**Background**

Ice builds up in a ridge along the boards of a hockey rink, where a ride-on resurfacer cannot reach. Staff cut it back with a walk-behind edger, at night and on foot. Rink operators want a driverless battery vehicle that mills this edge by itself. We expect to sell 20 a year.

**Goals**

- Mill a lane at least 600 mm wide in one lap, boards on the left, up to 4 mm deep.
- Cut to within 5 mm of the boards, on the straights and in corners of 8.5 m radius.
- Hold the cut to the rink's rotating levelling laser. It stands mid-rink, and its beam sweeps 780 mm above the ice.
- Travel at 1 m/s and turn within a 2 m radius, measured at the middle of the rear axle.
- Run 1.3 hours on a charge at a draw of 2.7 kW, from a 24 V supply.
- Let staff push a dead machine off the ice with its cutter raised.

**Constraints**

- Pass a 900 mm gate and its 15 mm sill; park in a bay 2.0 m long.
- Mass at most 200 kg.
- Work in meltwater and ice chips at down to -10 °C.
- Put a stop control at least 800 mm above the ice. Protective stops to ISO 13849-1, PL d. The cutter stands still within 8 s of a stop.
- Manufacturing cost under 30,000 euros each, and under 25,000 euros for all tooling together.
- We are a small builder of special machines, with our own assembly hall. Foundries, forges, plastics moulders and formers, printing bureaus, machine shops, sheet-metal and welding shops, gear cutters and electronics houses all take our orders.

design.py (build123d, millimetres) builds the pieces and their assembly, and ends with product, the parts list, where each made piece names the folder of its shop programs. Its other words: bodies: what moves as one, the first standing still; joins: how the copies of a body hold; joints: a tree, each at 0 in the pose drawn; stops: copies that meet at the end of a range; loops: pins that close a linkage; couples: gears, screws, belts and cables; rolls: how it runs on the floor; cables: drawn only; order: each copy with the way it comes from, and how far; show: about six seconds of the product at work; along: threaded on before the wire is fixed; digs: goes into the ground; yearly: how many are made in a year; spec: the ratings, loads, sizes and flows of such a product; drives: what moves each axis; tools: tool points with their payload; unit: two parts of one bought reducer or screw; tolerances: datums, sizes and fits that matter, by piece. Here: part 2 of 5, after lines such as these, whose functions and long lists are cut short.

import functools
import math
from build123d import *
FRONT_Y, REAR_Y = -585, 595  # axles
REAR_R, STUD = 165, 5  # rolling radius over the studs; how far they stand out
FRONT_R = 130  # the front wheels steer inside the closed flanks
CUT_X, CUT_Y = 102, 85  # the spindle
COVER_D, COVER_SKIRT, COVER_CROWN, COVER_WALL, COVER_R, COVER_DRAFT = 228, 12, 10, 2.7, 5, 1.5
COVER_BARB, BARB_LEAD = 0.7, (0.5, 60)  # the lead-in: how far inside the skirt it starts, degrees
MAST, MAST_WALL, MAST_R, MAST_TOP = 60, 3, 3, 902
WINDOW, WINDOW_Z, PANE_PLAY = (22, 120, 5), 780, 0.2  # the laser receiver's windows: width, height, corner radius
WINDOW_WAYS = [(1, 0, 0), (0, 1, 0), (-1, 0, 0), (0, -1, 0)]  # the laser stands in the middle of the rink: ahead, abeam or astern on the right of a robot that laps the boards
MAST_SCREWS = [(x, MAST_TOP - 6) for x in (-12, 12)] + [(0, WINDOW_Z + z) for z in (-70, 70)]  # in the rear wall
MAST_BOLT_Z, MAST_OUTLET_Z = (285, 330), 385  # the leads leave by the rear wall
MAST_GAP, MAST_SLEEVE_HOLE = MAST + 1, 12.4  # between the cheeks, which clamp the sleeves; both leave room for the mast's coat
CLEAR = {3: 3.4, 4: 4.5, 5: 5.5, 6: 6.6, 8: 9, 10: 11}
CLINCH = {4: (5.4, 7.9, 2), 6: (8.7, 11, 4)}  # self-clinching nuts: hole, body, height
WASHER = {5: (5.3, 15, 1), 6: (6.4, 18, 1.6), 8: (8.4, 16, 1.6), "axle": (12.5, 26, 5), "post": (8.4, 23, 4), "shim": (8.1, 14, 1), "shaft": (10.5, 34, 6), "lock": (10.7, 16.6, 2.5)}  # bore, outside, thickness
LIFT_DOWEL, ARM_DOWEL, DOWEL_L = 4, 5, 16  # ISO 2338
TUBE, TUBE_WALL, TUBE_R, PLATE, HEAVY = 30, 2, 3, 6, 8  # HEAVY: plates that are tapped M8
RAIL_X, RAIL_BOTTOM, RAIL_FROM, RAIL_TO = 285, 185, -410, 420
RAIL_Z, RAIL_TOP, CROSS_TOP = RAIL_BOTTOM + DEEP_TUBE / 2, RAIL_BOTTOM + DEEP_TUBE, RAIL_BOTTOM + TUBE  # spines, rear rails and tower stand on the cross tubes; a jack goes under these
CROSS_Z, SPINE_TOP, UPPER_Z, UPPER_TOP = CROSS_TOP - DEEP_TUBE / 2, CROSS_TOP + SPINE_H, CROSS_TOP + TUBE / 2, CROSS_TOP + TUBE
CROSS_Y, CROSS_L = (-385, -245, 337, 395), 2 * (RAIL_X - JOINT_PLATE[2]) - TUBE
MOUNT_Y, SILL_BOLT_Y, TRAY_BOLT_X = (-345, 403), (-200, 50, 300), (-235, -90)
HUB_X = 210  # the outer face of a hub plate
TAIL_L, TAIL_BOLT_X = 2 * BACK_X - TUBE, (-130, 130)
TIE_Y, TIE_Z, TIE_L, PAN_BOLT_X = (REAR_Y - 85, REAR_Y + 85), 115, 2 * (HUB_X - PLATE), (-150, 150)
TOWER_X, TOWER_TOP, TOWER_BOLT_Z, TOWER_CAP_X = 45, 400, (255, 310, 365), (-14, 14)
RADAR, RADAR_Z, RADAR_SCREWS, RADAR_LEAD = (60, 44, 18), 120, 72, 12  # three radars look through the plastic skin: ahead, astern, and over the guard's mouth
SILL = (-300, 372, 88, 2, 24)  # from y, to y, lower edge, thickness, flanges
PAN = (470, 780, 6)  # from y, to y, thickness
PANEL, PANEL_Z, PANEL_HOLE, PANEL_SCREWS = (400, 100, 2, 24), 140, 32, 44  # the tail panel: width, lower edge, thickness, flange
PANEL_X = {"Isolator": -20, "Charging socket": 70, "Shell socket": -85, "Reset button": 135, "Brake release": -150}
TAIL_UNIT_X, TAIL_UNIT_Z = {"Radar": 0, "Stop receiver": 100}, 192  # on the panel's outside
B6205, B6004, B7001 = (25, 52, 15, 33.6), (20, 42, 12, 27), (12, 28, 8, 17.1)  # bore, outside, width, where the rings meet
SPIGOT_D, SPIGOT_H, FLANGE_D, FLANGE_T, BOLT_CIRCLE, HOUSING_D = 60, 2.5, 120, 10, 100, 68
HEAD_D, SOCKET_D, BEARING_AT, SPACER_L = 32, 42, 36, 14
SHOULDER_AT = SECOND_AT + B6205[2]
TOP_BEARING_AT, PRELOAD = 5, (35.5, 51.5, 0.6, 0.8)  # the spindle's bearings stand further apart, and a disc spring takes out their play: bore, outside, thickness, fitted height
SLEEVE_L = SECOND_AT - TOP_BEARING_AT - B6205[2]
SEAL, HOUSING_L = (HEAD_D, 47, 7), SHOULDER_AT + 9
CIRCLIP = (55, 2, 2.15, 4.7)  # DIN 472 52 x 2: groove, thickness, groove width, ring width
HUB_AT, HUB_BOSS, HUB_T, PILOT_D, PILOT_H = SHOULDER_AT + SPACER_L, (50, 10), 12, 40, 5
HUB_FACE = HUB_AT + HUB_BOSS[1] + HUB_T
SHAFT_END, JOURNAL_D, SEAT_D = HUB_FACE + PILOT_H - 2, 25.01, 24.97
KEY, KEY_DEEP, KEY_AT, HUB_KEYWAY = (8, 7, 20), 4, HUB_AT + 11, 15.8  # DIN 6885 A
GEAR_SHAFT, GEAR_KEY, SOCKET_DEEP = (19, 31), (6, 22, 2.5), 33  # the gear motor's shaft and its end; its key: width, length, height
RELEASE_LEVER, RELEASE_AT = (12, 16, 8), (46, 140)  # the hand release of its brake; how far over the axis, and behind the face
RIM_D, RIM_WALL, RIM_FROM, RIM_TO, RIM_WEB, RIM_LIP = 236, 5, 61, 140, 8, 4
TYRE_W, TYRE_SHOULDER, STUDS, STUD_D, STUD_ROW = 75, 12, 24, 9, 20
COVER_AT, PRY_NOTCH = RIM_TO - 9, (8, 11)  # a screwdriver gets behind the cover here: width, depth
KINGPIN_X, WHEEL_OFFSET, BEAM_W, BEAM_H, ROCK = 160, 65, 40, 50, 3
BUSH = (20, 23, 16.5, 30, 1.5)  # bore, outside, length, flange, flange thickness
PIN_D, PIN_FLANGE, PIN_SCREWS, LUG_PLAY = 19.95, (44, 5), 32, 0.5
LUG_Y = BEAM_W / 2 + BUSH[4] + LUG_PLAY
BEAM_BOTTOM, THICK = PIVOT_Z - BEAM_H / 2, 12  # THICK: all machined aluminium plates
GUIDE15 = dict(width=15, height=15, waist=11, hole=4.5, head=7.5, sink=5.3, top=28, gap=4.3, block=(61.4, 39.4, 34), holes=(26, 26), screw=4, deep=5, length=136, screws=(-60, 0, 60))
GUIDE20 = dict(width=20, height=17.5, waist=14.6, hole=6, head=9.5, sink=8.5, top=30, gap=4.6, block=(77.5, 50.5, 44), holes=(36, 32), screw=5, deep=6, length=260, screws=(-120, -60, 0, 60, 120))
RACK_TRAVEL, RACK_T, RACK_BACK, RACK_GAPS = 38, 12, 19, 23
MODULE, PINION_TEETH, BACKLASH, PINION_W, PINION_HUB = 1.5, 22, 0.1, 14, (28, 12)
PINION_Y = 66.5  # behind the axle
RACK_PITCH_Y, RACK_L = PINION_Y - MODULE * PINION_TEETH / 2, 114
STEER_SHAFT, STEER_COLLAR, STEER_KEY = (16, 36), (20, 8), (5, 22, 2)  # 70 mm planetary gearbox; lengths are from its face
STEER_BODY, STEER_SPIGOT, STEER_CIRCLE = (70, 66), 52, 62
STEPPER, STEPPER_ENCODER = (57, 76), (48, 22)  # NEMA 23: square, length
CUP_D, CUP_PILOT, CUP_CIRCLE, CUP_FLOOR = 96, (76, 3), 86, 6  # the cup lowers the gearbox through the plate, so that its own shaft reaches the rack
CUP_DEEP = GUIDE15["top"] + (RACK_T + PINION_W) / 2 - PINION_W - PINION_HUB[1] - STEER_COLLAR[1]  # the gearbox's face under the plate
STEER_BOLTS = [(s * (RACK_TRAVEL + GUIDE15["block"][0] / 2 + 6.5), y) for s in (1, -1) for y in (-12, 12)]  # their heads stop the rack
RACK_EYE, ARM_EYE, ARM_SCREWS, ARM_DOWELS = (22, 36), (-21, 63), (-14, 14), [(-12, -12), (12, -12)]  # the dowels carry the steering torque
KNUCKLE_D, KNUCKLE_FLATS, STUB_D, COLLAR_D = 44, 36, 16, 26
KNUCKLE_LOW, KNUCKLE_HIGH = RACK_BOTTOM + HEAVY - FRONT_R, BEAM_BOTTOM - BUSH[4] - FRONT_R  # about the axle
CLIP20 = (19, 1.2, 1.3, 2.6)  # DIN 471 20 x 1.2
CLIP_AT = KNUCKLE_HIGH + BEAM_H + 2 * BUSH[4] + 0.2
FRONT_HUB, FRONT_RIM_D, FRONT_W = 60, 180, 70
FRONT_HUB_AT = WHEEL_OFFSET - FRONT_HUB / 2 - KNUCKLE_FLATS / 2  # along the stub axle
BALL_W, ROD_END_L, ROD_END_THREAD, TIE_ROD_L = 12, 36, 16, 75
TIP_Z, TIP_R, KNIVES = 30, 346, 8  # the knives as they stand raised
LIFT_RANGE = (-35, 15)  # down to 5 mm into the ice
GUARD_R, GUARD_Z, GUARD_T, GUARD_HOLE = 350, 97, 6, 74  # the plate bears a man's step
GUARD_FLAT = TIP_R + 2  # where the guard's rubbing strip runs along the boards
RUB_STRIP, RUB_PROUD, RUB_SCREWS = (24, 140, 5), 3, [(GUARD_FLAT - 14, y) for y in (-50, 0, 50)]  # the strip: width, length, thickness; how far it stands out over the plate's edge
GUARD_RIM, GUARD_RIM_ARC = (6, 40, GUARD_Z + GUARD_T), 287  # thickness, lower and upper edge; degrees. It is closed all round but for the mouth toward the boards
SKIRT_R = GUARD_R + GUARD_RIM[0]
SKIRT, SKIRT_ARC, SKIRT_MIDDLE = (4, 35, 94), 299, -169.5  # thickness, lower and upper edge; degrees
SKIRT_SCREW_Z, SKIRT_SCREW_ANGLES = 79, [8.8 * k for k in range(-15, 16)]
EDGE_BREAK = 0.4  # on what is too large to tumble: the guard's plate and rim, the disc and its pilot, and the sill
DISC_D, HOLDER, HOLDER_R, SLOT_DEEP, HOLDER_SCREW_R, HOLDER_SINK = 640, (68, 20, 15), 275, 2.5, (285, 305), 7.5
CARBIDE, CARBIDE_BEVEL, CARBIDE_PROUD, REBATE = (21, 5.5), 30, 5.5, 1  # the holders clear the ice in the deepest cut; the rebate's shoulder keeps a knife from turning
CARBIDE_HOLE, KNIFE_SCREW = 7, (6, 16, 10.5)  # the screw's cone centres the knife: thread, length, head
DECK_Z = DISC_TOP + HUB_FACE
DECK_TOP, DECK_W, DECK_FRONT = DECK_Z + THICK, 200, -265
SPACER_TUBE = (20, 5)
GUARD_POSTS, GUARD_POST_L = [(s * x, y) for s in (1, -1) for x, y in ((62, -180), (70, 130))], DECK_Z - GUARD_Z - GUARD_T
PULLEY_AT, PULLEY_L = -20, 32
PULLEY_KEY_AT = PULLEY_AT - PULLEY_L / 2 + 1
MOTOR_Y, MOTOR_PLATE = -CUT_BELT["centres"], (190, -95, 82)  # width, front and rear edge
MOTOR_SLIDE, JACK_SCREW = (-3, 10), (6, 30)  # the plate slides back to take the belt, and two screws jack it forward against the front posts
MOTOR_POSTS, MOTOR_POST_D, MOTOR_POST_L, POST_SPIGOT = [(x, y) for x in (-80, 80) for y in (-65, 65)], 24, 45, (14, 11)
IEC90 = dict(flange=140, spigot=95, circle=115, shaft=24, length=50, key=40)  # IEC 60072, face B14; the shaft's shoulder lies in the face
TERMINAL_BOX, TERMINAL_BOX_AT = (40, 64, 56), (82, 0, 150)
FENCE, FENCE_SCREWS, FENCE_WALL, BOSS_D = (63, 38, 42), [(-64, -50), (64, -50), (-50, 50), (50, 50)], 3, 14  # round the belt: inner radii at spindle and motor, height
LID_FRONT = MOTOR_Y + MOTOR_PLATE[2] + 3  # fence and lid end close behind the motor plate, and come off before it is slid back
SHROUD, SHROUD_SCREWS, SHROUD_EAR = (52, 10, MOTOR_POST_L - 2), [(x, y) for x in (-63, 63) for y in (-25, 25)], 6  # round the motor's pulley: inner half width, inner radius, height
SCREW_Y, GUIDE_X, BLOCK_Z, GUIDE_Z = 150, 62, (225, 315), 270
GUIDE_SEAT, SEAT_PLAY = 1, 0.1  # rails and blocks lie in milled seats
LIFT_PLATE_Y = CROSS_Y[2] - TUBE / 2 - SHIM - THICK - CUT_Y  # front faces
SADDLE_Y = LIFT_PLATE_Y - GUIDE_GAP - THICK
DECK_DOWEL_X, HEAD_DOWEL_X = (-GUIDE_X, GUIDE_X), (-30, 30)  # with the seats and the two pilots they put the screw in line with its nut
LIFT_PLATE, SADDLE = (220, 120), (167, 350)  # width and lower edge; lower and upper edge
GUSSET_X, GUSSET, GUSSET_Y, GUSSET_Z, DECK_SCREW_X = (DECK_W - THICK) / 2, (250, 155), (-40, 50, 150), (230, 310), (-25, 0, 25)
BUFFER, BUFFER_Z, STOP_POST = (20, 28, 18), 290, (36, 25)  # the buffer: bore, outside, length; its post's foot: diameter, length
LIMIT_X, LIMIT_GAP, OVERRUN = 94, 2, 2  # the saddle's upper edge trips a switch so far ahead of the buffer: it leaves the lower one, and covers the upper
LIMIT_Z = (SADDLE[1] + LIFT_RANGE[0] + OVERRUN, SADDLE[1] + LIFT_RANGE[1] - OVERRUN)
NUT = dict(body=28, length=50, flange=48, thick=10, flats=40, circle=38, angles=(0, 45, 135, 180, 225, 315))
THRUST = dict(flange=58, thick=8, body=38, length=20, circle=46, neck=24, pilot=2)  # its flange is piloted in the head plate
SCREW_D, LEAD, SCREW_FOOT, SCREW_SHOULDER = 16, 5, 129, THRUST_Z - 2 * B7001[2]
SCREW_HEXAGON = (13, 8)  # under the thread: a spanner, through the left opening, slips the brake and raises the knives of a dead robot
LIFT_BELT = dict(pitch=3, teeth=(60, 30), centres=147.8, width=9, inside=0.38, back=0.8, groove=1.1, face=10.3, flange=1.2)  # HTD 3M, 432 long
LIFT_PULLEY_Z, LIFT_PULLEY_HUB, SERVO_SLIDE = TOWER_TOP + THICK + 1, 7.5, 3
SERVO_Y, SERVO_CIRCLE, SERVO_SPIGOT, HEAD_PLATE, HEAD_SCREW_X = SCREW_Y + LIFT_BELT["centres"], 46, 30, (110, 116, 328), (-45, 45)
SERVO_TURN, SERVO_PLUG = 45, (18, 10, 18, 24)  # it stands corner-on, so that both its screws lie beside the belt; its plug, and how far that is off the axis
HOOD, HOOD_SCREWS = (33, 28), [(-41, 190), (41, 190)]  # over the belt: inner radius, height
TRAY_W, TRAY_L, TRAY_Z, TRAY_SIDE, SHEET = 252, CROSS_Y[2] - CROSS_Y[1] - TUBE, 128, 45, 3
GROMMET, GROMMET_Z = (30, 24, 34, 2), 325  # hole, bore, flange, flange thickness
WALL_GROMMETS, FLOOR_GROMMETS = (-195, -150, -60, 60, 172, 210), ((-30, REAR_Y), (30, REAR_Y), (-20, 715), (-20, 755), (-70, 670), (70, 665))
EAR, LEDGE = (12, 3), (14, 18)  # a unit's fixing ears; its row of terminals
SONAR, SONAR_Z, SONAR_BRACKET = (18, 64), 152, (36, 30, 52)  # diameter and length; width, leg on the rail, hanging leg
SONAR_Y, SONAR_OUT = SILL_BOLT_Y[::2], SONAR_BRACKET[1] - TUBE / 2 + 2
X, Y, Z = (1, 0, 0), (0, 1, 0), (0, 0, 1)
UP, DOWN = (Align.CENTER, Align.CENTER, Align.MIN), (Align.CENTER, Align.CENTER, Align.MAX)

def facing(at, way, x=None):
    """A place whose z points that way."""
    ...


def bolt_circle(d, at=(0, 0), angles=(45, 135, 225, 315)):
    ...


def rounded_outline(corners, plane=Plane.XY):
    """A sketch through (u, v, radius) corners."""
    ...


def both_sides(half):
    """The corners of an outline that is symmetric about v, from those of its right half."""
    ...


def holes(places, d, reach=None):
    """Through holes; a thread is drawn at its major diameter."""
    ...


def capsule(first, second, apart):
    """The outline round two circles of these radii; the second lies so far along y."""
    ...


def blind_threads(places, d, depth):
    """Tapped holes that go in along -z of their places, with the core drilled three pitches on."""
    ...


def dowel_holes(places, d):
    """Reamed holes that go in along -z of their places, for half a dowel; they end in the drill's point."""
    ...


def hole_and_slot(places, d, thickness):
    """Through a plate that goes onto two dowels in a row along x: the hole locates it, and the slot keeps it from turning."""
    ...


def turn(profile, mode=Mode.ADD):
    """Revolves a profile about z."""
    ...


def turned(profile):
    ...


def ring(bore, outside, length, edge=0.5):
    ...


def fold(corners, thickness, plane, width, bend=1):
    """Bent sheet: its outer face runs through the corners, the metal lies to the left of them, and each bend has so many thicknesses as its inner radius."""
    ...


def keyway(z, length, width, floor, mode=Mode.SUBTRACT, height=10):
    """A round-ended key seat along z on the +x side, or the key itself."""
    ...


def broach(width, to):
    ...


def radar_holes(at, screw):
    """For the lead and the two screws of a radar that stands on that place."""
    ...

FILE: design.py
def make_radar():
    """It looks along z; its lead leaves by the back."""
    with BuildPart() as radar:
        with BuildSketch():
            SlotOverall(RADAR_SCREWS + EAR[0], EAR[0])
        extrude(amount=EAR[1] + 1)
        with BuildSketch():
            RectangleRounded(*RADAR[:2], 5)
        extrude(amount=RADAR[2])
        chamfer(radar.edges().group_by(Axis.Z)[-1], 2)
        holes(bolt_circle(RADAR_SCREWS, angles=(0, 180)), CLEAR[4])
    return radar.part


def make_sill():
    """Closes the right-hand opening; it hangs on the rail by its upper flange."""
    front, back, low, thickness, flange = SILL
    out, top = -TUBE / 2 - 2 * thickness, thickness
    with BuildPart() as sill:
        fold([(TUBE / 2 - 2, top), (out, top), (out, low - RAIL_TOP), (out + flange, low - RAIL_TOP)], thickness, Plane.XZ.offset(-(front + back) / 2), back - front)
        holes([(0, y, 0) for y in SILL_BOLT_Y], CLEAR[6], 10)
    return sill.part


def make_belly_pan():
    with BuildPart() as pan:
        with BuildSketch():
            with Locations((0, (PAN[0] + PAN[1]) / 2 - REAR_Y)):
                RectangleRounded(TIE_L - 20, PAN[1] - PAN[0], 20)
        extrude(amount=PAN[2])
        holes([(x, y - REAR_Y) for x in PAN_BOLT_X for y in TIE_Y], CLEAR[6])
    return pan.part


def make_tail_panel():
    width, low, thickness, flange = PANEL
    with BuildPart() as panel:
        fold([(thickness - flange, low), (thickness, low), (thickness, UPPER_TOP)], thickness, Plane.YZ, width)
        holes([facing((x, 0, UPPER_Z), Y) for x in TAIL_BOLT_X], CLEAR[6], 5)
        holes([facing((x, 0, PANEL_Z), Y) for x in PANEL_X.values()], PANEL_HOLE, 5)
        holes([facing((x + s * PANEL_SCREWS / 2, 0, PANEL_Z), Y) for x in PANEL_X.values() for s in (1, -1)], CLEAR[4], 5)
        for x in TAIL_UNIT_X.values():
            radar_holes(facing((x, 0, TAIL_UNIT_Z), Y, X), CLINCH[4][0])
    return panel.part


def make_sonar_bracket():
    width, _, drop = SONAR_BRACKET
    with BuildPart() as bracket:
        fold([(SONAR_OUT, -drop), (SONAR_OUT, 0), (-TUBE / 2, 0)], SHEET, Plane.XZ, width)
        holes([(0, 0, 0)], CLEAR[6], 5)
        holes([facing((SONAR_OUT, 0, SONAR_Z - RAIL_BOTTOM), X)], SONAR[0] + 0.5, 5)
    return bracket.part


# ================================================================ bearing cartridge and rear wheel
GROOVES_AT = (TOP_BEARING_AT - CIRCLIP[2], BEARING_AT - CIRCLIP[2])  # the spindle uses the first, a wheel the second
HOUSING = [(B6205[1], -SPIGOT_H, 1), (SPIGOT_D - 0.06, -SPIGOT_H, 0.5), (SPIGOT_D - 0.06, 0), (FLANGE_D, 0, 0.5), (FLANGE_D, FLANGE_T, 0.5), (HOUSING_D, FLANGE_T, 1), (HOUSING_D, HOUSING_L, 1),
           (SEAL[1], HOUSING_L, 0.8), (SEAL[1], SHOULDER_AT), (B6205[1], SHOULDER_AT)]
SHAFT_NOSE = [(JOURNAL_D, SHOULDER_AT), (SEAT_D, SHOULDER_AT + 1), (SEAT_D, SHAFT_END, 1), (0, SHAFT_END)]
HALF_SHAFT = [(0, SOCKET_DEEP), (GEAR_SHAFT[0], SOCKET_DEEP), (GEAR_SHAFT[0], 0, 0.8), (SOCKET_D, 0, 0.5), (SOCKET_D, SOCKET_DEEP, 0.5), (HEAD_D, SOCKET_DEEP), (HEAD_D, BEARING_AT, 0.5), (JOURNAL_D, BEARING_AT), *SHAFT_NOSE]
SPINDLE_END = PULLEY_AT - PULLEY_L + 2
SPINDLE = [(0, SPINDLE_END), (SEAT_D, SPINDLE_END, 1), (SEAT_D, PULLEY_AT), (HEAD_D, PULLEY_AT, 0.5), (HEAD_D, TOP_BEARING_AT, 0.5), (JOURNAL_D, TOP_BEARING_AT), *SHAFT_NOSE]
END_THREAD = 22  # M10 in the shafts' ends
INNER_SPACER, OUTER_SPACER = ring(B6205[0] + 0.1, HEAD_D, SPACER_L), ring(46, B6205[1] - 0.2, SPACER_L)
INNER_SLEEVE, OUTER_SLEEVE = ring(B6205[0] + 0.1, HEAD_D, SLEEVE_L), ring(HEAD_D + 2, B6205[1] - 0.2, SLEEVE_L - PRELOAD[3])
SHAFT_WASHER, AXLE_WASHER = ring(*WASHER["shaft"]), ring(*WASHER["axle"])
HUB = [(B6205[0], HUB_AT, 0.5), (HUB_BOSS[0], HUB_AT, 1), (HUB_BOSS[0], HUB_FACE - HUB_T, 1), (FLANGE_D, HUB_FACE - HUB_T, 0.5), (FLANGE_D, HUB_FACE, 0.5), (PILOT_D - 0.06, HUB_FACE),
       (PILOT_D - 0.06, HUB_FACE + PILOT_H, 0.8), (B6205[0], HUB_FACE + PILOT_H, 0.5)]
COVER_SEAT = COVER_D + 0.3
RIM = [(PILOT_D, HUB_FACE, 0.8), (RIM_D - 2 * RIM_WALL, HUB_FACE, 3), (RIM_D - 2 * RIM_WALL, RIM_FROM, 1), (RIM_D + 2 * RIM_LIP, RIM_FROM, 0.5), (RIM_D + 2 * RIM_LIP, RIM_FROM + RIM_LIP, 0.5), (RIM_D, RIM_FROM + RIM_LIP),
       (RIM_D, RIM_TO, 1), (COVER_SEAT, RIM_TO, 0.8), (COVER_SEAT, COVER_AT), (COVER_D - 6, COVER_AT), (COVER_D - 6, HUB_FACE + RIM_WEB), (PILOT_D, HUB_FACE + RIM_WEB, 0.5)]
RIM_GROOVE = (COVER_D + 2 * COVER_BARB + 0.4, COVER_AT, 3.15)  # for the cover's barb: diameter, from, width


def make_bearing_housing():
    with BuildPart() as housing:
        turn(HOUSING)
        with Locations(*[(0, 0, z) for z in GROOVES_AT]):
            Cylinder(CIRCLIP[0] / 2, CIRCLIP[2], align=UP, mode=Mode.SUBTRACT)
        holes(bolt_circle(BOLT_CIRCLE), CLEAR[8])
    return housing.part


def make_half_shaft():
    with BuildPart() as shaft:
        turn(HALF_SHAFT)
        keyway(KEY_AT, KEY[2], KEY[0], B6205[0] / 2 - KEY_DEEP)
        keyway(0, 2 * (SOCKET_DEEP - 3), GEAR_KEY[0], GEAR_SHAFT[0] / 2 - 1, height=SOCKET_D / 2)  # open at the end, for the gear motor's key
        blind_threads([(0, 0, SHAFT_END)], 10, END_THREAD)
    return shaft.part


def make_spindle():
    with BuildPart() as shaft:
        turn(SPINDLE)
        for z in (KEY_AT, PULLEY_KEY_AT):
            keyway(z, KEY[2], KEY[0], B6205[0] / 2 - KEY_DEEP)
        blind_threads([Pos(0, 0, SHAFT_END), facing((0, 0, SPINDLE_END), (0, 0, -1))], 10, END_THREAD)
    return shaft.part


def make_inner_spacer():
    return turned(INNER_SPACER)


def make_outer_spacer():
    return turned(OUTER_SPACER)


def make_inner_sleeve():
    return turned(INNER_SLEEVE)


def make_outer_sleeve():
    return turned(OUTER_SLEEVE)


def make_preload_spring():
    """Drawn 0.2 into the sleeve that it presses on."""
    bore, outside, thickness, fitted = PRELOAD
    return turned([(bore, fitted + 0.2 - thickness), (outside, 0), (outside, thickness), (bore, fitted + 0.2)])


def make_shaft_washer():
    return turned(SHAFT_WASHER)


def make_axle_washer():
    return turned(AXLE_WASHER)


def make_hub():
    with BuildPart() as hub:
        turn(HUB)
        broach(KEY[0], HUB_KEYWAY)
        holes(bolt_circle(BOLT_CIRCLE), 10)
    return hub.part


def make_rear_rim():
    with BuildPart() as rim:
        turn(RIM)
        with Locations((0, 0, RIM_GROOVE[1])):
            Cylinder(RIM_GROOVE[0] / 2, RIM_GROOVE[2], align=UP, mode=Mode.SUBTRACT)
        holes(bolt_circle(BOLT_CIRCLE), CLEAR[10])
        with BuildSketch(Plane.XY.offset(RIM_TO)):
            with Locations((RIM_D / 2, 0)):
                SlotCenterToCenter(2 * RIM_WALL, PRY_NOTCH[0])
        extrude(amount=-PRY_NOTCH[1], mode=Mode.SUBTRACT)
    return rim.part


def studded_tyre(radius, bore, width):
    """About its middle plane, with two staggered rows of studs."""
    with BuildPart() as tyre:
        Cylinder(radius - STUD, width)
        fillet(tyre.edges().filter_by(GeomType.CIRCLE), TYRE_SHOULDER)
        holes([(0, 0)], bore)
        with Locations(*[Rot(0, 0, k * 180 / STUDS) * Pos(radius - STUD / 2 - 1, 0, STUD_ROW * (-1) ** k) * Rot(0, 90, 0) for k in range(2 * STUDS)]):
            Cone(STUD_D / 2 + 1, STUD_D / 4, STUD + 2)
    return tyre.part


def make_rear_tyre():
    return studded_tyre(REAR_R, RIM_D, TYRE_W)


def make_wheel_motor():
    """Planetary gearbox, brushless motor, brake and encoder; its face lies on z = 0."""
    with BuildPart() as motor:
        with BuildSketch():
            RectangleRounded(90, 90, 8)
        extrude(amount=-14)
        turn([(0, -200), (66, -200, 2), (66, -178), (76, -178, 1), (76, -152), (80, -152, 1), (80, -88, 1), (76, -88), (76, -82), (80, -82, 1), (80, -14), (SPIGOT_D - 0.06, -14), (SPIGOT_D - 0.06, SPIGOT_H, 0.5), (25.2, SPIGOT_H), (25.2, -12), (0, -12)])
        with Locations((0, 38, FLOOR_GROMMETS[1][0] - HUB_X + PLATE)):
            Box(22, 16, 22)  # the plug of its one cable
        with Locations((0, RELEASE_AT[0], -RELEASE_AT[1])):
            Box(*RELEASE_LEVER)
        holes(bolt_circle(BOLT_CIRCLE), 8)
    return motor.part


def make_wheel_motor_shaft():
    with BuildPart() as shaft:
        turn([(0, -11.9), (25, -11.9), (25, PLATE), (GEAR_SHAFT[0] - 0.03, PLATE), (GEAR_SHAFT[0] - 0.03, PLATE + GEAR_SHAFT[1], 1), (0, PLATE + GEAR_SHAFT[1])])
        keyway(PLATE + 16, GEAR_KEY[1], GEAR_KEY[0] - 0.03, GEAR_SHAFT[0] / 2 - 3, Mode.ADD, 3 + GEAR_KEY[2])
    return shaft.part


# ================================================================ front axle and steering
PIN_END = 2 * (LUG_Y + PLATE) + 1
PIVOT_PIN = [(0, -PIN_FLANGE[1]), (PIN_FLANGE[0], -PIN_FLANGE[1], 0.5), (PIN_FLANGE[0], 0, 0.5), (PIN_D, 0), (PIN_D, PIN_END, 1), (0, PIN_END)]
KNUCKLE = [(0, KNUCKLE_LOW), (KNUCKLE_D, KNUCKLE_LOW, 0.5), (KNUCKLE_D, KNUCKLE_HIGH, 0.5), (PIN_D, KNUCKLE_HIGH), (PIN_D, CLIP_AT + 4, 1), (0, CLIP_AT + 4)]
STUB_THREAD, RELIEF = 20, (9.4, 4)  # M12 at both ends; the relief's diameter and width
STUB_IN, STUB_OUT = 0.5 - KNUCKLE_FLATS, FRONT_HUB_AT + FRONT_HUB - 0.5
STUB_AXLE = [(0, STUB_IN - STUB_THREAD), (12, STUB_IN - STUB_THREAD, 1.2), (12, STUB_IN), (STUB_D - 0.03, STUB_IN, 0.5), (STUB_D - 0.03, 0), (COLLAR_D, 0, 0.5), (COLLAR_D, FRONT_HUB_AT, 0.5),
             (B6004[0] - 0.01, FRONT_HUB_AT), (B6004[0] - 0.01, STUB_OUT, 0.8), (12, STUB_OUT), (12, STUB_OUT + STUB_THREAD, 1.2), (0, STUB_OUT + STUB_THREAD)]
WHEEL_SPACER = ring(B6004[0] + 0.2, COLLAR_D, FRONT_HUB - 2 * B6004[2])
PINION_D, PINION_L = MODULE * (PINION_TEETH + 2), PINION_W + PINION_HUB[1]
PINION = [(STEER_SHAFT[0], 0, 0.5), (PINION_D, 0), (PINION_D, PINION_W), (PINION_HUB[0], PINION_W), (PINION_HUB[0], PINION_L, 0.5), (STEER_SHAFT[0], PINION_L, 0.5)]
CUP = [(STEER_SPIGOT, -CUP_DEEP - CUP_FLOOR, 0.5), (CUP_D, -CUP_DEEP - CUP_FLOOR, 0.5), (CUP_D, 0, 0.5), (CUP_PILOT[0] - 0.06, 0), (CUP_PILOT[0] - 0.06, CUP_PILOT[1], 0.5),
       (STEER_BODY[0] + 1, CUP_PILOT[1], 0.5), (STEER_BODY[0] + 1, -CUP_DEEP), (STEER_SPIGOT, -CUP_DEEP, 0.5)]
PINION_KEYWAY, PINION_SCREW_Z = STEER_SHAFT[0] / 2 + STEER_KEY[2] + 0.3, PINION_W + PINION_HUB[1] / 2


def make_front_beam():
    with BuildPart() as beam:
        Box(2 * KINGPIN_X + BEAM_W, BEAM_W, BEAM_H)
        holes([(-KINGPIN_X, 0), (KINGPIN_X, 0), facing((0, 0, 0), Y)], BUSH[1])
        blind_threads([facing((x, y, -BEAM_H / 2), (0, 0, -1)) for x, y in STEER_BOLTS], 8, 20)
    return beam.part


def make_pivot_pin():
    with BuildPart() as pin:
        turn(PIVOT_PIN)
        holes(bolt_circle(PIN_SCREWS, angles=(0, 180)), CLEAR[5])
    return pin.part


def make_knuckle():
    """Kingpin and head in one, about the wheel's axle."""
    with BuildPart() as knuckle:
        turn(KNUCKLE)
        with Locations((0, 0, CLIP_AT)):
            add(turned(ring(CLIP20[0], PIN_D + 2, CLIP20[2], 0)), mode=Mode.SUBTRACT)
        Box(KNUCKLE_FLATS, 100, 400, mode=Mode.INTERSECT)
        holes([facing((0, 0, 0), X)], STUB_D)
        blind_threads([facing((0, y, KNUCKLE_LOW), (0, 0, -1)) for y in ARM_SCREWS], 6, 12)
        dowel_holes([facing((x, y, KNUCKLE_LOW), (0, 0, -1)) for x, y in ARM_DOWELS], ARM_DOWEL)
    return knuckle.part


def make_stub_axle():
    with BuildPart() as axle:
        turn(STUB_AXLE)
        with Locations((0, 0, STUB_IN - RELIEF[1]), (0, 0, STUB_OUT)):
            add(turned(ring(RELIEF[0], 14, RELIEF[1], 0)), mode=Mode.SUBTRACT)
    return axle.part


def make_wheel_spacer():
    return turned(WHEEL_SPACER)


def make_steering_arm():
    """The left one; turned over it is the right one."""
    (x, y), half = ARM_EYE, KNUCKLE_FLATS / 2
    with BuildPart() as arm:
        extrude(rounded_outline([(-half, -23, 6), (half, -23, 6), (half, 16, 30), (x + 12, y + 13, 10), (x - 13, y + 13, 10), (x - 13, y - 20, 30), (-half, 16, 30)]), amount=HEAVY, dir=Z)
        holes([(0, y) for y in ARM_SCREWS], CLEAR[6])
        holes([ARM_EYE], 8)
        hole_and_slot(ARM_DOWELS, ARM_DOWEL, HEAVY)
    return arm.part


def make_steering_plate():
    half = STEER_BOLTS[0][0] + 12
    with BuildPart() as plate:
        extrude(rounded_outline(both_sides([(half, -BEAM_W / 2 - 1, 5), (half, 24, 8), (38, PINION_Y + CUP_D / 2, 20)])), amount=THICK, dir=Z)
        holes([(0, PINION_Y)], CUP_PILOT[0])
        holes(bolt_circle(CUP_CIRCLE, (0, PINION_Y)), 5)
        holes(STEER_BOLTS, CLEAR[8])
        holes([(x, 0) for x in GUIDE15["screws"]], GUIDE15["screw"])
    return plate.part


def make_gearbox_cup():
    """z = 0 is the steering plate's underside."""
    with BuildPart() as cup:
        turn(CUP)
        holes(bolt_circle(CUP_CIRCLE) + bolt_circle(STEER_CIRCLE), CLEAR[5])
    return cup.part


def rack_blank():
    return rounded_outline(both_sides([(24, -RACK_BACK, 5), (RACK_L / 2, RACK_PITCH_Y - 18, 5), (RACK_L / 2, RACK_PITCH_Y + MODULE, 0)]))


def make_rack():
    flank, pitch = math.tan(math.radians(20)), math.pi * MODULE
    half = (pitch / 2 + BACKLASH) / 2
    with BuildPart() as rack:
        extrude(rack_blank(), amount=RACK_T, dir=Z)
        with BuildSketch():
            with Locations(*[((k - RACK_GAPS // 2) * pitch, RACK_PITCH_Y) for k in range(RACK_GAPS)]):
                Polygon(*[(s * (half + h * MODULE * flank), h * MODULE) for s, h in ((1, -1.25), (1, 1.1), (-1, 1.1), (-1, -1.25))], align=None)
        extrude(amount=RACK_T, mode=Mode.SUBTRACT)
        holes(block_holes(GUIDE15), CLEAR[4])
        holes([(s * RACK_EYE[0], RACK_EYE[1]) for s in (1, -1)], 8)
    return rack.part


def make_pinion():
    """Involute teeth of 20 degrees, one of them along x."""
    pitch_r = MODULE * PINION_TEETH / 2
    base_r, root_r, tip_r = pitch_r * math.cos(math.radians(20)), pitch_r - 1.25 * MODULE, PINION_D / 2

    def involute(r):
        return math.sqrt((r / base_r) ** 2 - 1) - math.acos(base_r / r)

    def flank(r, side, tooth):
        a = 2 * math.pi * tooth / PINION_TEETH + side * ((math.pi * MODULE / 2 - BACKLASH) / (2 * pitch_r) + involute(pitch_r) - involute(max(r, base_r)))
        return r * math.cos(a), r * math.sin(a)

    radii = [base_r + (tip_r + 0.3 - base_r) * k / 4 for k in range(5)]
    with BuildPart() as pinion:
        turn(PINION)
        with BuildSketch():
            for k in range(PINION_TEETH):
                with BuildLine():
                    left, right = [flank(r, 1, k) for r in radii], [flank(r, -1, k + 1) for r in radii]
                    Spline(*left), Spline(*right), Line(left[-1], right[-1])
                    Polyline(left[0], flank(root_r, 1, k), flank(root_r, -1, k + 1), right[0])
                make_face()
        extrude(amount=PINION_W, mode=Mode.SUBTRACT)
        broach(STEER_KEY[0], PINION_KEYWAY)
        with Locations(facing((0, 0, PINION_SCREW_Z), (-1, 0, 0))):
            Cylinder(2.5, PINION_D, align=UP, mode=Mode.SUBTRACT)
    return pinion.part


def make_steering_motor():
    """Planetary gearbox, NEMA 23 stepper and encoder; its face lies on z = 0 and its shaft points down."""
    (d, length), bore = STEER_BODY, STEER_COLLAR[0] + 0.2
    with BuildPart() as motor:
        turn([(0, 12), (bore, 12), (bore, -5), (STEER_SPIGOT - 0.06, -5, 0.5), (STEER_SPIGOT - 0.06, 0), (d, 0, 0.5), (d, length), (0, length)])
        with BuildSketch(Plane.XY.offset(length)) as body:
            Rectangle(STEPPER[0], STEPPER[0])
            chamfer(body.vertices(), 5)
        extrude(amount=STEPPER[1])
        with Locations((0, 0, length + STEPPER[1])):
            Box(STEPPER_ENCODER[0], *STEPPER_ENCODER, align=UP)
        with Locations([facing((x, y, 0), (0, 0, -1)) for x, y in bolt_circle(STEER_CIRCLE)]):
            Cylinder(2.5, 12, align=DOWN, mode=Mode.SUBTRACT)
    return motor.part


def make_steering_motor_shaft():
    (d, length), (collar, shoulder) = STEER_SHAFT, STEER_COLLAR
    with BuildPart() as shaft:
        turn([(0, -length), (d - 0.03, -length, 0.8), (d - 0.03, -shoulder), (collar, -shoulder), (collar, 11.9), (0, 11.9)])
        keyway(-(length + shoulder) / 2, STEER_KEY[1], STEER_KEY[0] - 0.03, d / 2 - 3, Mode.ADD, 3 + STEER_KEY[2])
    return shaft.part


def make_front_rim():
    """A bought wheel centre, about its middle plane."""
    hub, seat, wide = FRONT_HUB / 2, FRONT_HUB / 2 - B6004[2], FRONT_W / 2 - 2
    half = [(36, seat), (B6004[1] - 0.02, seat), (B6004[1] - 0.02, hub, 0.5), (54, hub, 1), (58, 4), (FRONT_RIM_D - 12, 3), (FRONT_RIM_D - 8, wide), (FRONT_RIM_D, wide)]
    return turned(half + [(p[0], -p[1], *p[2:]) for p in half[::-1]])


def make_front_tyre():
    return studded_tyre(FRONT_R, FRONT_RIM_D, FRONT_W)


def make_rod_end():
    """Female rod end M8; the bore runs along z, the shank along x."""
    with BuildPart() as end:
        Cylinder(11, 9)
        with BuildSketch(Plane.YZ.offset(8)):
            Rectangle(11, 7)
        extrude(amount=8)
        with Locations(facing((15, 0, 0), X)):
            Cylinder(6.25, ROD_END_L - 20, align=UP)
        with BuildSketch(Plane.YZ.offset(ROD_END_L)):
            RegularPolygon(7, 6, major_radius=False)
        extrude(amount=-5)
        Sphere(7.97, mode=Mode.SUBTRACT)
        with Locations(facing((ROD_END_L, 0, 0), X)):
            Cylinder(4, ROD_END_THREAD, align=DOWN, mode=Mode.SUBTRACT)
    return end.part


def make_rod_end_ball():
    with BuildPart() as ball:
        Sphere(7.94)
        Box(20, 20, BALL_W, mode=Mode.INTERSECT)
        holes([(0, 0)], 8.04)
    return ball.part


# ================================================================ profile rails
def block_holes(guide):
    return [(x * guide["holes"][0] / 2, y * guide["holes"][1] / 2) for x in (1, -1) for y in (1, -1)]


def rail_section(guide, play):
    w, n, h = guide["width"] / 2 + play, guide["waist"] / 2 + play, guide["height"]
    return rounded_outline(both_sides([(w, -play, 0), (w, 0.45 * h + play, 0), (n, 0.58 * h + play, 0), (n, 0.68 * h - play, 0), (w, 0.8 * h - play, 0), (w, h + play, 0)]), Plane.YZ)


def guide_rail(guide):
    with BuildPart() as rail:
        extrude(rail_section(guide, 0), amount=guide["length"] / 2, both=True)
        with Locations(*[(x, 0, guide["height"]) for x in guide["screws"]]):
            CounterBoreHole(guide["hole"] / 2, guide["head"] / 2, guide["sink"])
    return rail.part


def guide_block(guide):
    over_caps, steel, width = guide["block"]
    with BuildPart() as block:
        with Locations((0, 0, guide["gap"])):
            Box(steel, width, guide["top"] - guide["gap"], align=UP)
            Box(over_caps, width - 1, guide["top"] - guide["gap"] - 1.2, align=UP)
        extrude(rail_section(guide, 0.05), amount=over_caps, both=True, mode=Mode.SUBTRACT)
        with Locations(*[(x, y, guide["top"]) for x, y in block_holes(guide)]):
            Cylinder(guide["screw"] / 2, guide["deep"], align=DOWN, mode=Mode.SUBTRACT)
    return block.part


# ================================================================ lift
THRUST_HOUSING = [(THRUST["neck"], -THRUST["length"], 0.5), (THRUST["body"], -THRUST["length"], 1), (THRUST["body"], -THRUST["thick"]), (THRUST["flange"] - 0.06, -THRUST["thick"], 0.5), (THRUST["flange"] - 0.06, 0, 0.5),
                  (B7001[1], 0, 0.5), (B7001[1], -2 * B7001[2]), (THRUST["neck"], -2 * B7001[2])]
SADDLE_BLOCK_HOLES = [(s * GUIDE_X + across, z + along) for s in (1, -1) for z in BLOCK_Z for along, across in block_holes(GUIDE20)]
SADDLE_SCREWS = [(x, DECK_Z + THICK / 2) for x in DECK_SCREW_X] + [(s * GUSSET_X, z) for s in (1, -1) for z in GUSSET_Z]
SADDLE_DOWELS = [(x, DECK_Z + THICK / 2) for x in DECK_DOWEL_X]
SADDLE_SINK, BLOCK_SINK = 6.5, 4.5
RAIL_SEAT_W, BLOCK_SEAT_W = GUIDE20["width"] + SEAT_PLAY, GUIDE20["block"][2] + SEAT_PLAY
SERVO_SCREWS, SERVO_THREADS = [bolt_circle(SERVO_CIRCLE, angles=(-turned_by, 180 - turned_by)) for turned_by in (0, SERVO_TURN)]  # in the head plate; in the servo
SADDLE_SLOT = (BUFFER_Z - sum(LIFT_RANGE) / 2, LIFT_RANGE[1] - LIFT_RANGE[0] + BUFFER[1], BUFFER[1] + 2)  # middle, length, width: its ends stop the lift on the buffer
HEAD_SCREW_Y, POST_L = LIFT_PLATE_Y + THICK / 2, STOP_POST[1] + BUFFER[2]
POST = [(CLEAR[10], 0), (STOP_POST[0], 0, 0.5), (STOP_POST[0], STOP_POST[1], 0.5), (BUFFER[0] - 0.1, STOP_POST[1]), (BUFFER[0] - 0.1, POST_L, 0.5), (CLEAR[10], POST_L)]


def guide_seats(width, face):
    """Two shallow seats up a face of an upright plate."""
    with Locations(*[(s * GUIDE_X, GUIDE_Z, face) for s in (1, -1)]):
        Box(width, 600, 2 * GUIDE_SEAT, mode=Mode.SUBTRACT)


def make_lift_plate():
    """Upright, with x across and y up from the ice; z = 0 is its back."""
    with BuildPart() as plate:
        extrude(rounded_outline(both_sides([(LIFT_PLATE[0] / 2, LIFT_PLATE[1], 6), (LIFT_PLATE[0] / 2, TOWER_TOP, 6)])), amount=THICK, dir=Z)
        holes([(s * GUIDE_X, GUIDE_Z + z) for s in (1, -1) for z in GUIDE20["screws"]], GUIDE20["screw"])
        holes([(s * TOWER_X, z) for s in (1, -1) for z in TOWER_BOLT_Z], 8)
        holes([(0, BUFFER_Z)], 10)
        holes([(LIMIT_X, z) for z in LIMIT_Z], 12)
        blind_threads([facing((x, TOWER_TOP, THICK / 2), Y) for x in HEAD_SCREW_X], 6, 15)
        dowel_holes([facing((x, TOWER_TOP, THICK / 2), Y) for x in HEAD_DOWEL_X], LIFT_DOWEL)
        guide_seats(RAIL_SEAT_W, THICK)
    return plate.part


def make_saddle():
    """The carriage's upright plate, lying like the lift plate."""
    with BuildPart() as saddle:
        extrude(rounded_outline(both_sides([(DECK_W / 2 + 3, SADDLE[0], 5), (DECK_W / 2 + 3, SADDLE[1], 5)])), amount=THICK, dir=Z)
        with Locations(*[(x, y, THICK) for x, y in SADDLE_BLOCK_HOLES]):
            CounterBoreHole(CLEAR[5] / 2, 5, BLOCK_SINK)
        with Locations(*[facing((x, y, 0), (0, 0, -1)) for x, y in SADDLE_SCREWS]):
            CounterBoreHole(CLEAR[6] / 2, 5.5, SADDLE_SINK)
        with BuildSketch():
            with Locations((0, SADDLE_SLOT[0])):
                SlotOverall(*SADDLE_SLOT[1:], rotation=90)
        extrude(amount=THICK, mode=Mode.SUBTRACT)
        hole_and_slot(SADDLE_DOWELS, LIFT_DOWEL, THICK)
        guide_seats(BLOCK_SEAT_W, 0)
    return saddle.part

def make_deck():
    with BuildPart() as deck:
        extrude(rounded_outline(both_sides([(DECK_W / 2, DECK_FRONT, 15), (DECK_W / 2, SADDLE_Y, 0)])), amount=THICK, dir=Z)
        holes([(0, 0)], SPIGOT_D)
        holes([(0, SCREW_Y)], NUT["body"])  # the deck rests on the nut's flange, and its body is the pilot
        holes([(x, MOTOR_Y + y) for x, y in MOTOR_POSTS], POST_SPIGOT[0])
        holes(bolt_circle(BOLT_CIRCLE) + GUARD_POSTS, 8)
        holes(bolt_circle(NUT["circle"], (0, SCREW_Y), NUT["angles"]) + FENCE_SCREWS, 5)
        holes([(s * GUSSET_X, y) for s in (1, -1) for y in GUSSET_Y], CLEAR[6])
        blind_threads([facing((x, SADDLE_Y, THICK / 2), Y) for x in DECK_SCREW_X], 6, 12)
        dowel_holes([facing((x, SADDLE_Y, THICK / 2), Y) for x in DECK_DOWEL_X], LIFT_DOWEL)
    return deck.part


def make_gusset():
    """In the corner of deck and saddle: x runs to the tail, y up."""
    length, height = GUSSET
    with BuildPart() as gusset:
        extrude(rounded_outline([(-length, 0, 0), (0, 0, 0), (0, height, 0), (-30, height, 10), (-length, 22, 8)]), amount=THICK, dir=Z)
        blind_threads([facing((y - SADDLE_Y, 0, THICK / 2), (0, -1, 0)) for y in GUSSET_Y], 6, 15)
        blind_threads([facing((0, z - DECK_TOP, THICK / 2), X) for z in GUSSET_Z], 6, 12)
    return gusset.part


def make_head_plate():
    width, front, back = HEAD_PLATE
    with BuildPart() as plate:
        extrude(rounded_outline(both_sides([(34, front, 12), (width / 2, HEAD_SCREW_Y - 25, 20), (width / 2, HEAD_SCREW_Y + 25, 20), (30, back, 10)])), amount=THICK, dir=Z)
        holes([(0, SCREW_Y)], THRUST["neck"])
        holes([(0, SCREW_Y)], THRUST["flange"], THRUST["pilot"])
        hole_and_slot([(x, HEAD_SCREW_Y) for x in HEAD_DOWEL_X], LIFT_DOWEL, THICK)
        holes(bolt_circle(THRUST["circle"], (0, SCREW_Y)), CLEAR[5])
        holes(HOOD_SCREWS, 5)
        holes([(x, HEAD_SCREW_Y) for x in HEAD_SCREW_X], CLEAR[6])
        holes([(x, CROSS_Y[2] - CUT_Y) for x in TOWER_CAP_X], CLEAR[8])
        with BuildSketch():  # the servo slides, to tighten its belt
            with Locations((0, SERVO_Y)):
                SlotCenterToCenter(SERVO_SLIDE, SERVO_SPIGOT + 0.2, rotation=90)
                with Locations(*SERVO_SCREWS):
                    SlotCenterToCenter(SERVO_SLIDE, CLEAR[4], rotation=90)
        extrude(amount=THICK, mode=Mode.SUBTRACT)
    return plate.part


def make_thrust_housing():
    with BuildPart() as housing:
        turn(THRUST_HOUSING)
        holes(bolt_circle(THRUST["circle"]), 5)
    return housing.part


def make_ball_screw():
    """Its shoulder lies on z = 0."""
    foot, journal = SCREW_FOOT - SCREW_SHOULDER, LIFT_PULLEY_Z - SCREW_SHOULDER
    with BuildPart() as screw:
        turn([(0, foot), (SCREW_D, foot, 0.4), (SCREW_D, 0, 0.5), (B7001[0], 0), (B7001[0], journal, 0.5), (10, journal), (10, journal + 20, 0.5), (0, journal + 20)])
        with BuildSketch(Plane.XY.offset(foot)):
            RegularPolygon(SCREW_HEXAGON[0] / 2, 6, major_radius=False)
        extrude(amount=-SCREW_HEXAGON[1])
    return screw.part


def make_ball_nut():
    with BuildPart() as nut:
        turn([(SCREW_D, 0), (NUT["flange"], 0, 0.5), (NUT["flange"], NUT["thick"], 0.5), (NUT["body"] - 0.03, NUT["thick"]), (NUT["body"] - 0.03, NUT["length"], 1), (SCREW_D, NUT["length"])])
        Box(100, NUT["flats"], 200, mode=Mode.INTERSECT)
        holes(bolt_circle(NUT["circle"], angles=NUT["angles"]), CLEAR[5])
    return nut.part


def make_lock_nut():
    with BuildPart() as nut:
        turn([(12, 0), (16.5, 0), (16.5, 1), (21, 1, 0.5), (21, 9, 0.5), (12, 9)])
        with PolarLocations(10.5, 4):
            Box(3, 3, 30, mode=Mode.SUBTRACT)
    return nut.part


def make_lift_motor():
    """A 40 mm servo with brake and encoder; its face lies on z = 0."""
    with BuildPart() as motor:
        with BuildSketch() as body:
            Rectangle(42, 42)
            chamfer(body.vertices(), 2)
        extrude(amount=-125)
        turn([(0, 0), (SERVO_SPIGOT, 0), (SERVO_SPIGOT, 2.5, 0.4), (0, 2.5)])
        with Locations((0, SERVO_PLUG[3], GROMMET_Z - TOWER_TOP)):
            Box(*SERVO_PLUG[:3])
        with Locations((0, 0, -10)):
            Cylinder(4.1, 20, align=UP, mode=Mode.SUBTRACT)
        with Locations(*SERVO_THREADS):
            Cylinder(2, 10, align=DOWN, mode=Mode.SUBTRACT)
    return motor.part


def make_lift_motor_shaft():
    return turned([(0, -9.9), (8, -9.9), (8, 30, 0.5), (0, 30)])


def make_stop_post():
    return turned(POST)


def make_buffer():
    return turned(ring(*BUFFER))


def with_bosses(outline, places):
    """A guard's outline, with a boss blended into it at each screw."""
    with BuildSketch() as guard:
        add(outline)
        with Locations(*places):
            Circle(BOSS_D / 2)
        fillet([v for v in guard.vertices() if any(abs((Vector(v) - at).length - BOSS_D / 2) < 0.01 for at in places) and outline.wire().distance_to(v) < 0.01], 3)
    return guard.sketch


def make_belt_hood():
    """About the ball screw, standing on the head plate."""
    (radius, height), apart, screws = HOOD, LIFT_BELT["centres"], [(x, y - SCREW_Y) for x, y in HOOD_SCREWS]
    outside, inside = with_bosses(capsule(radius + FENCE_WALL, radius + FENCE_WALL, apart), screws), capsule(radius, radius, apart)
    with BuildPart() as hood:
        extrude(outside, amount=height, dir=Z)
        extrude(inside, amount=height - FENCE_WALL, dir=Z, mode=Mode.SUBTRACT)
        holes(screws, CLEAR[5])
    return hood.part


def make_limit_switch():
    """Inductive, M12 x 1; it looks along -z from z = 0."""
    return turned([(0, 0), (10.5, 0, 0.5), (10.5, 3), (12, 3), (12, 52), (9, 52), (9, 58, 1), (0, 58)])


# ================================================================ toothed belts and pulleys
def pitch_radius(belt, k):
    return belt["pitch"] * belt["teeth"][k] / (2 * math.pi)


def set_screw_seat(bore, hub, d):
    """Where a set screw leaves a pulley's hub, whose wall is as thick as the screw is long."""
    return facing((-bore / 2 - d - 2, 0, hub / 2), (-1, 0, 0))


def pulley(belt, k, bore, hub=0, screw=4, key_to=0):
    """Flanged, standing on z = 0; it may have a hub with a set screw, and a keyway."""
    r, length = pitch_radius(belt, k) - belt["inside"], hub + belt["face"] + 2 * belt["flange"]
    with BuildPart() as wheel:
        with BuildSketch(Plane.XY.offset(hub + belt["flange"])):
            Circle(r)
            with PolarLocations(r - 0.2 * belt["groove"], belt["teeth"][k]):
                Circle(0.9 * belt["groove"], mode=Mode.SUBTRACT)
        extrude(amount=belt["face"])
        with Locations((0, 0, hub), (0, 0, length - belt["flange"])):
            Cylinder(r + 2.2, belt["flange"], align=UP)
        if hub:
            Cylinder(bore / 2 + screw + 2, hub, align=UP)
            with Locations(set_screw_seat(bore, hub, screw)):
                Cylinder(screw / 2, bore / 2 + screw + 2, align=DOWN, mode=Mode.SUBTRACT)
        holes([(0, 0)], bore)
        if key_to:
            broach(KEY[0], key_to)
    return wheel.part


def toothed_belt(belt):
    """About its middle plane, with the large pulley at the origin and the small one along x; the teeth that lie in the pulleys are left off."""
    large, small, centres = pitch_radius(belt, 0), pitch_radius(belt, 1), belt["centres"]
    lean = math.asin((large - small) / centres)

    def touch(k, side, out):
        r = (large, small)[k] + out
        return Vector(k * centres + r * math.sin(lean), side * r * math.cos(lean))

    with BuildPart() as loop:
        with BuildSketch():
            for out, mode in ((belt["back"], Mode.ADD), (-belt["inside"], Mode.SUBTRACT)):
                with BuildLine():
                    Line(touch(0, 1, out), touch(1, 1, out)), Line(touch(0, -1, out), touch(1, -1, out))
                    ThreePointArc(touch(0, 1, out), (-large - out, 0), touch(0, -1, out))
                    ThreePointArc(touch(1, 1, out), (centres + small + out, 0), touch(1, -1, out))
                make_face(mode=mode)
            runs = [(touch(0, s, -belt["inside"] - 0.3), touch(1, s, -belt["inside"] - 0.3)) for s in (1, -1)]
            with Locations(*[a + (b - a).normalized() * (k * belt["pitch"]) for a, b in runs for k in range(4, int(centres / belt["pitch"]) - 3)]):
                Circle(0.8 * belt["groove"])
        extrude(amount=belt["width"] / 2, both=True)
    return loop.part


# ================================================================ cutter
KNIFE_ANGLES = [k * 360 / KNIVES for k in range(KNIVES)]
SLOT = (HOLDER_R - 6, HOLDER[1] + 0.2, 5)  # a holder's seat: from radius, width, corner radius
CARBIDE_AT = (TIP_R - CARBIDE[0] / 2, HOLDER[2] + CARBIDE_PROUD - CARBIDE[0] / 2)  # its screw: radius, and depth under the seat
KNIFE_Y = HOLDER[1] / 2 - REBATE
SHOULDER_Z = round(CARBIDE_AT[1] - CARBIDE[0] / 2 + (CARBIDE[1] - REBATE) * math.tan(math.radians(CARBIDE_BEVEL)) - 0.02, 2)  # the knife's upper bevel lies against it


def make_cutter_disc():
    """z points down from the hub's face."""
    with BuildPart() as disc:
        Cylinder(DISC_D / 2, THICK, align=UP)
        holes([(0, 0)], PILOT_D)
        chamfer(disc.edges().filter_by(GeomType.CIRCLE), EDGE_BREAK)
        with Locations(*[(x, y, THICK) for x, y in bolt_circle(BOLT_CIRCLE)]):
            CounterSinkHole(CLEAR[10] / 2, 11.2, counter_sink_angle=90)
        with BuildSketch(Plane.XY.offset(THICK)):
            with PolarLocations(SLOT[0], KNIVES):
                RectangleRounded(80, SLOT[1], SLOT[2], align=(Align.MIN, Align.CENTER))
        extrude(amount=-SLOT_DEEP, mode=Mode.SUBTRACT)
        holes([at for r in HOLDER_SCREW_R for at in bolt_circle(2 * r, angles=KNIFE_ANGLES)], 6)
    return disc.part


def make_knife_holder():
    """x runs out from the spindle, z down from the seat."""
    with BuildPart() as holder:
        with Locations((HOLDER_R + HOLDER[0] / 2, 0)):
            Box(*HOLDER, align=UP)
        with Locations(*[(r, 0, HOLDER[2]) for r in HOLDER_SCREW_R]):
            CounterBoreHole(CLEAR[6] / 2, 5.5, HOLDER_SINK)
        with Locations((HOLDER_R, KNIFE_Y, SHOULDER_Z)):
            Box(*HOLDER, align=Align.MIN, mode=Mode.SUBTRACT)
        blind_threads([facing((CARBIDE_AT[0], KNIFE_Y, CARBIDE_AT[1]), Y)], KNIFE_SCREW[0], 13)
    return holder.part


def make_knife():
    """A square carbide tip with four bevelled edges; its back lies on z = 0."""
    side, thickness = CARBIDE
    with BuildPart() as knife:
        with BuildSketch(Plane.XY.offset(thickness)):
            Rectangle(side, side)
        extrude(amount=-thickness, taper=CARBIDE_BEVEL)
        with Locations((0, 0, thickness)):
            CounterSinkHole(CARBIDE_HOLE / 2, KNIFE_SCREW[2] / 2, counter_sink_angle=90)
    return knife.part


def make_knife_screw():
    """Its Torx socket is drawn as a hexagon."""
    d, length, head = KNIFE_SCREW
    with BuildPart() as screw:
        turn([*shank(d, length), (d, (d - head) / 2), (head, 0), (0, 0)])
        hex_socket(4, 0, 2.2)
    return screw.part


def guard_outline(flat=GUARD_FLAT):
    with BuildSketch() as outline:
        Circle(GUARD_R)
        with Locations((flat, 0)):
            Rectangle(10, GUARD_R, align=(Align.MIN, Align.CENTER), mode=Mode.SUBTRACT)
    return outline.sketch


def make_guard_plate():
    with BuildPart() as plate:
        extrude(guard_outline(GUARD_FLAT - RUB_PROUD), amount=GUARD_T)
        chamfer(plate.edges().filter_by(Plane.XY), EDGE_BREAK)
        holes([(0, 0)], GUARD_HOLE)
        holes(GUARD_POSTS, CLEAR[8])
        holes(RUB_SCREWS, 5)
    return plate.part


def make_rubbing_strip():
    """It lies on the guard plate, and keeps the plate's edge off the boards."""
    width, length, thickness = RUB_STRIP
    with BuildPart() as strip:
        extrude(guard_outline(), amount=thickness)
        with Locations((GUARD_FLAT - width, 0)):
            Box(2 * width, length, 3 * thickness, align=(Align.MIN, Align.CENTER, Align.CENTER), mode=Mode.INTERSECT)
        holes(RUB_SCREWS, 6)
    return strip.part


def curved_strip(inner, thickness, low, high, arc, hole):
    """Rolled strip about z, evenly to both sides of x, with the skirt's row of holes at z = 0."""
    with BuildPart() as strip:
        with BuildSketch(Plane.XZ.rotated((0, 0, -arc / 2))):
            with Locations((inner, low - SKIRT_SCREW_Z)):
                Rectangle(thickness, high - low, align=(Align.MIN, Align.MIN))
        revolve(axis=Axis.Z, revolution_arc=arc)
        holes([Rot(0, 0, a) * facing((inner, 0, 0), X) for a in SKIRT_SCREW_ANGLES], hole, 10)
    return strip.part


def make_guard_rim():
    return curved_strip(GUARD_R, *GUARD_RIM, GUARD_RIM_ARC, 5)


def make_skirt():
    return curved_strip(SKIRT_R, *SKIRT, SKIRT_ARC, 6)


def make_guard_post():
    return turned(ring(SPACER_TUBE[0] - 2 * SPACER_TUBE[1], SPACER_TUBE[0], GUARD_POST_L, 0))


POST_THREAD = 20  # M8 in both ends
POST_FOOT = [(0, -POST_SPIGOT[1]), (POST_SPIGOT[0] - 0.04, -POST_SPIGOT[1], 0.8), (POST_SPIGOT[0] - 0.04, 0), (MOTOR_POST_D, 0, 0.5)]
MOTOR_POST = POST_FOOT + [(d, MOTOR_POST_L - z, *edge) for d, z, *edge in POST_FOOT[::-1]]
MOTOR_SLOTS, MOTOR_SLOT_W = [(x, y - sum(MOTOR_SLIDE) / 2) for x, y in MOTOR_POSTS], POST_SPIGOT[0] + 0.4
MOTOR_SLOT_L = MOTOR_SLIDE[1] - MOTOR_SLIDE[0] + MOTOR_SLOT_W
JACKS = [facing((x, y - POST_FOOT[1][0] / 2, THICK / 2), (0, -1, 0)) for x, y in MOTOR_POSTS if y < 0]  # where their tips bear


def make_motor_post():
    """One spigot stands in the deck, the other guides the motor plate."""
    with BuildPart() as post:
        turn(MOTOR_POST)
        blind_threads([facing((0, 0, -POST_SPIGOT[1]), (0, 0, -1)), Pos(0, 0, MOTOR_POST_L + POST_SPIGOT[1])], 8, POST_THREAD)
    return post.part


def make_motor_plate():
    width, front, back = MOTOR_PLATE
    with BuildPart() as plate:
        with BuildSketch():
            with Locations((0, (front + back) / 2)):
                RectangleRounded(width, back - front, 8)
            with Locations(*MOTOR_SLOTS):
                SlotOverall(MOTOR_SLOT_L, MOTOR_SLOT_W, rotation=90, mode=Mode.SUBTRACT)
        extrude(amount=THICK)
        holes([(0, 0)], IEC90["spigot"])
        holes(bolt_circle(IEC90["circle"]), CLEAR[8])
        holes(SHROUD_SCREWS, 5)
        with Locations(*JACKS):
            Cylinder(JACK_SCREW[0] / 2, JACK_SCREW[1], align=UP, mode=Mode.SUBTRACT)
    return plate.part


def make_pulley_shroud():
    """It hangs under the motor plate, which is z = 0, and is open toward the spindle."""
    (half, radius, height), back = SHROUD, MOTOR_PLATE[2]
    outside, inside = [rounded_outline(both_sides([(half + wall, -half - wall, radius + wall), (half + wall, back, 0)])) for wall in (FENCE_WALL, 0)]
    with BuildPart() as shroud:
        extrude(outside, amount=-height, dir=Z)
        with BuildSketch():
            with Locations(*{(0, y) for _, y in SHROUD_SCREWS}):
                SlotCenterToCenter(2 * SHROUD_SCREWS[-1][0], BOSS_D)
        extrude(amount=-SHROUD_EAR)
        extrude(inside, amount=-height, dir=Z, mode=Mode.SUBTRACT)
        holes(SHROUD_SCREWS, CLEAR[5])
    return shroud.part


def fence_outline(grown):
    return capsule(FENCE[0] + grown, FENCE[1] + grown, MOTOR_Y)


def make_belt_fence():
    """It runs round the spindle's pulley as far as the motor plate, and goes on after the belt."""
    outside, inside = with_bosses(fence_outline(FENCE_WALL), FENCE_SCREWS), fence_outline(0)
    with BuildPart() as fence:
        extrude(outside, amount=FENCE[2], dir=Z)
        extrude(inside, amount=FENCE[2], dir=Z, mode=Mode.SUBTRACT)
        with Locations((0, LID_FRONT)):
            Box(DECK_W, DECK_W, FENCE[2], align=(Align.CENTER, Align.MAX, Align.MIN), mode=Mode.SUBTRACT)
        holes(FENCE_SCREWS, CLEAR[5])
    return fence.part


def make_fence_lid():
    outside = fence_outline(BOSS_D + 1)
    with BuildPart() as lid:
        extrude(outside, amount=SHEET, dir=Z)
        with Locations((0, LID_FRONT)):
            Box(DECK_W, DECK_W, 3 * SHEET, align=(Align.CENTER, Align.MAX, Align.CENTER), mode=Mode.SUBTRACT)
        holes([(0, 0)], WASHER["shaft"][1] + 4)
        holes(FENCE_SCREWS, CLEAR[5])
    return lid.part


def make_cutter_motor():
    """Its face lies on z = 0 and its shaft points down; the brake sits on its other end."""
    with BuildPart() as motor:
        turn([(0, 20), (30.2, 20), (30.2, 2), (80, 2), (80, -3), (IEC90["spigot"] - 0.06, -3, 0.5), (IEC90["spigot"] - 0.06, 0),
              (IEC90["flange"], 0, 1), (IEC90["flange"], 22), (132, 22), (132, 160), (144, 160, 1), (144, 190, 8), (110, 190), (110, 240, 4), (0, 240)])
        with Locations((0, 0, 91)):
            with PolarLocations(68, 24):
                Box(12, 3, 130)  # cooling ribs
        with Locations(TERMINAL_BOX_AT):
            Box(*TERMINAL_BOX)
        with Locations(*bolt_circle(IEC90["circle"])):
            Cylinder(4, 16, align=UP, mode=Mode.SUBTRACT)
    return motor.part


def make_cutter_motor_shaft():
    d, length = IEC90["shaft"], IEC90["length"]
    with BuildPart() as shaft:
        turn([(0, -length), (d - 0.03, -length, 1), (d - 0.03, 0), (30, 0), (30, 19.9), (0, 19.9)])
        keyway(-length / 2, IEC90["key"], KEY[0] - 0.03, d / 2 - KEY_DEEP, Mode.ADD, KEY[1])
    return shaft.part


# ================================================================ mast
WINDOW_SEATS = [facing(Vector(way) * (MAST / 2 - MAST_WALL) + (0, 0, WINDOW_Z), way, Vector(Z).cross(Vector(way))) for way in WINDOW_WAYS]


def make_mast():
    """z is the height over the ice."""
    with BuildPart() as mast:
        with BuildSketch(Plane.XY.offset(CROSS_TOP)):
            RectangleRounded(MAST, MAST, MAST_R)
            Rectangle(MAST - 2 * MAST_WALL, MAST - 2 * MAST_WALL, mode=Mode.SUBTRACT)
        extrude(amount=MAST_TOP - CROSS_TOP)
        with BuildSketch(*map(Plane, WINDOW_SEATS)):
            RectangleRounded(*WINDOW)
        extrude(amount=MAST_WALL, mode=Mode.SUBTRACT)
        holes([facing((0, 0, z), X) for z in MAST_BOLT_Z], MAST_SLEEVE_HOLE)
        holes([facing((0, MAST / 2, MAST_OUTLET_Z), Y)], GROMMET[0], 2 * MAST_WALL)
        with Locations(*[facing((x, MAST / 2, z), Y) for x, z in MAST_SCREWS]):
            CounterSinkHole(CLEAR[3] / 2, 3.36, 2 * MAST_WALL, 90)
    return mast.part


def make_mast_window():
    with BuildPart() as window:
        with BuildSketch():
            RectangleRounded(WINDOW[0] - 2 * PANE_PLAY, WINDOW[1] - 2 * PANE_PLAY, WINDOW[2] - PANE_PLAY)
        extrude(amount=MAST_WALL)
    return window.part
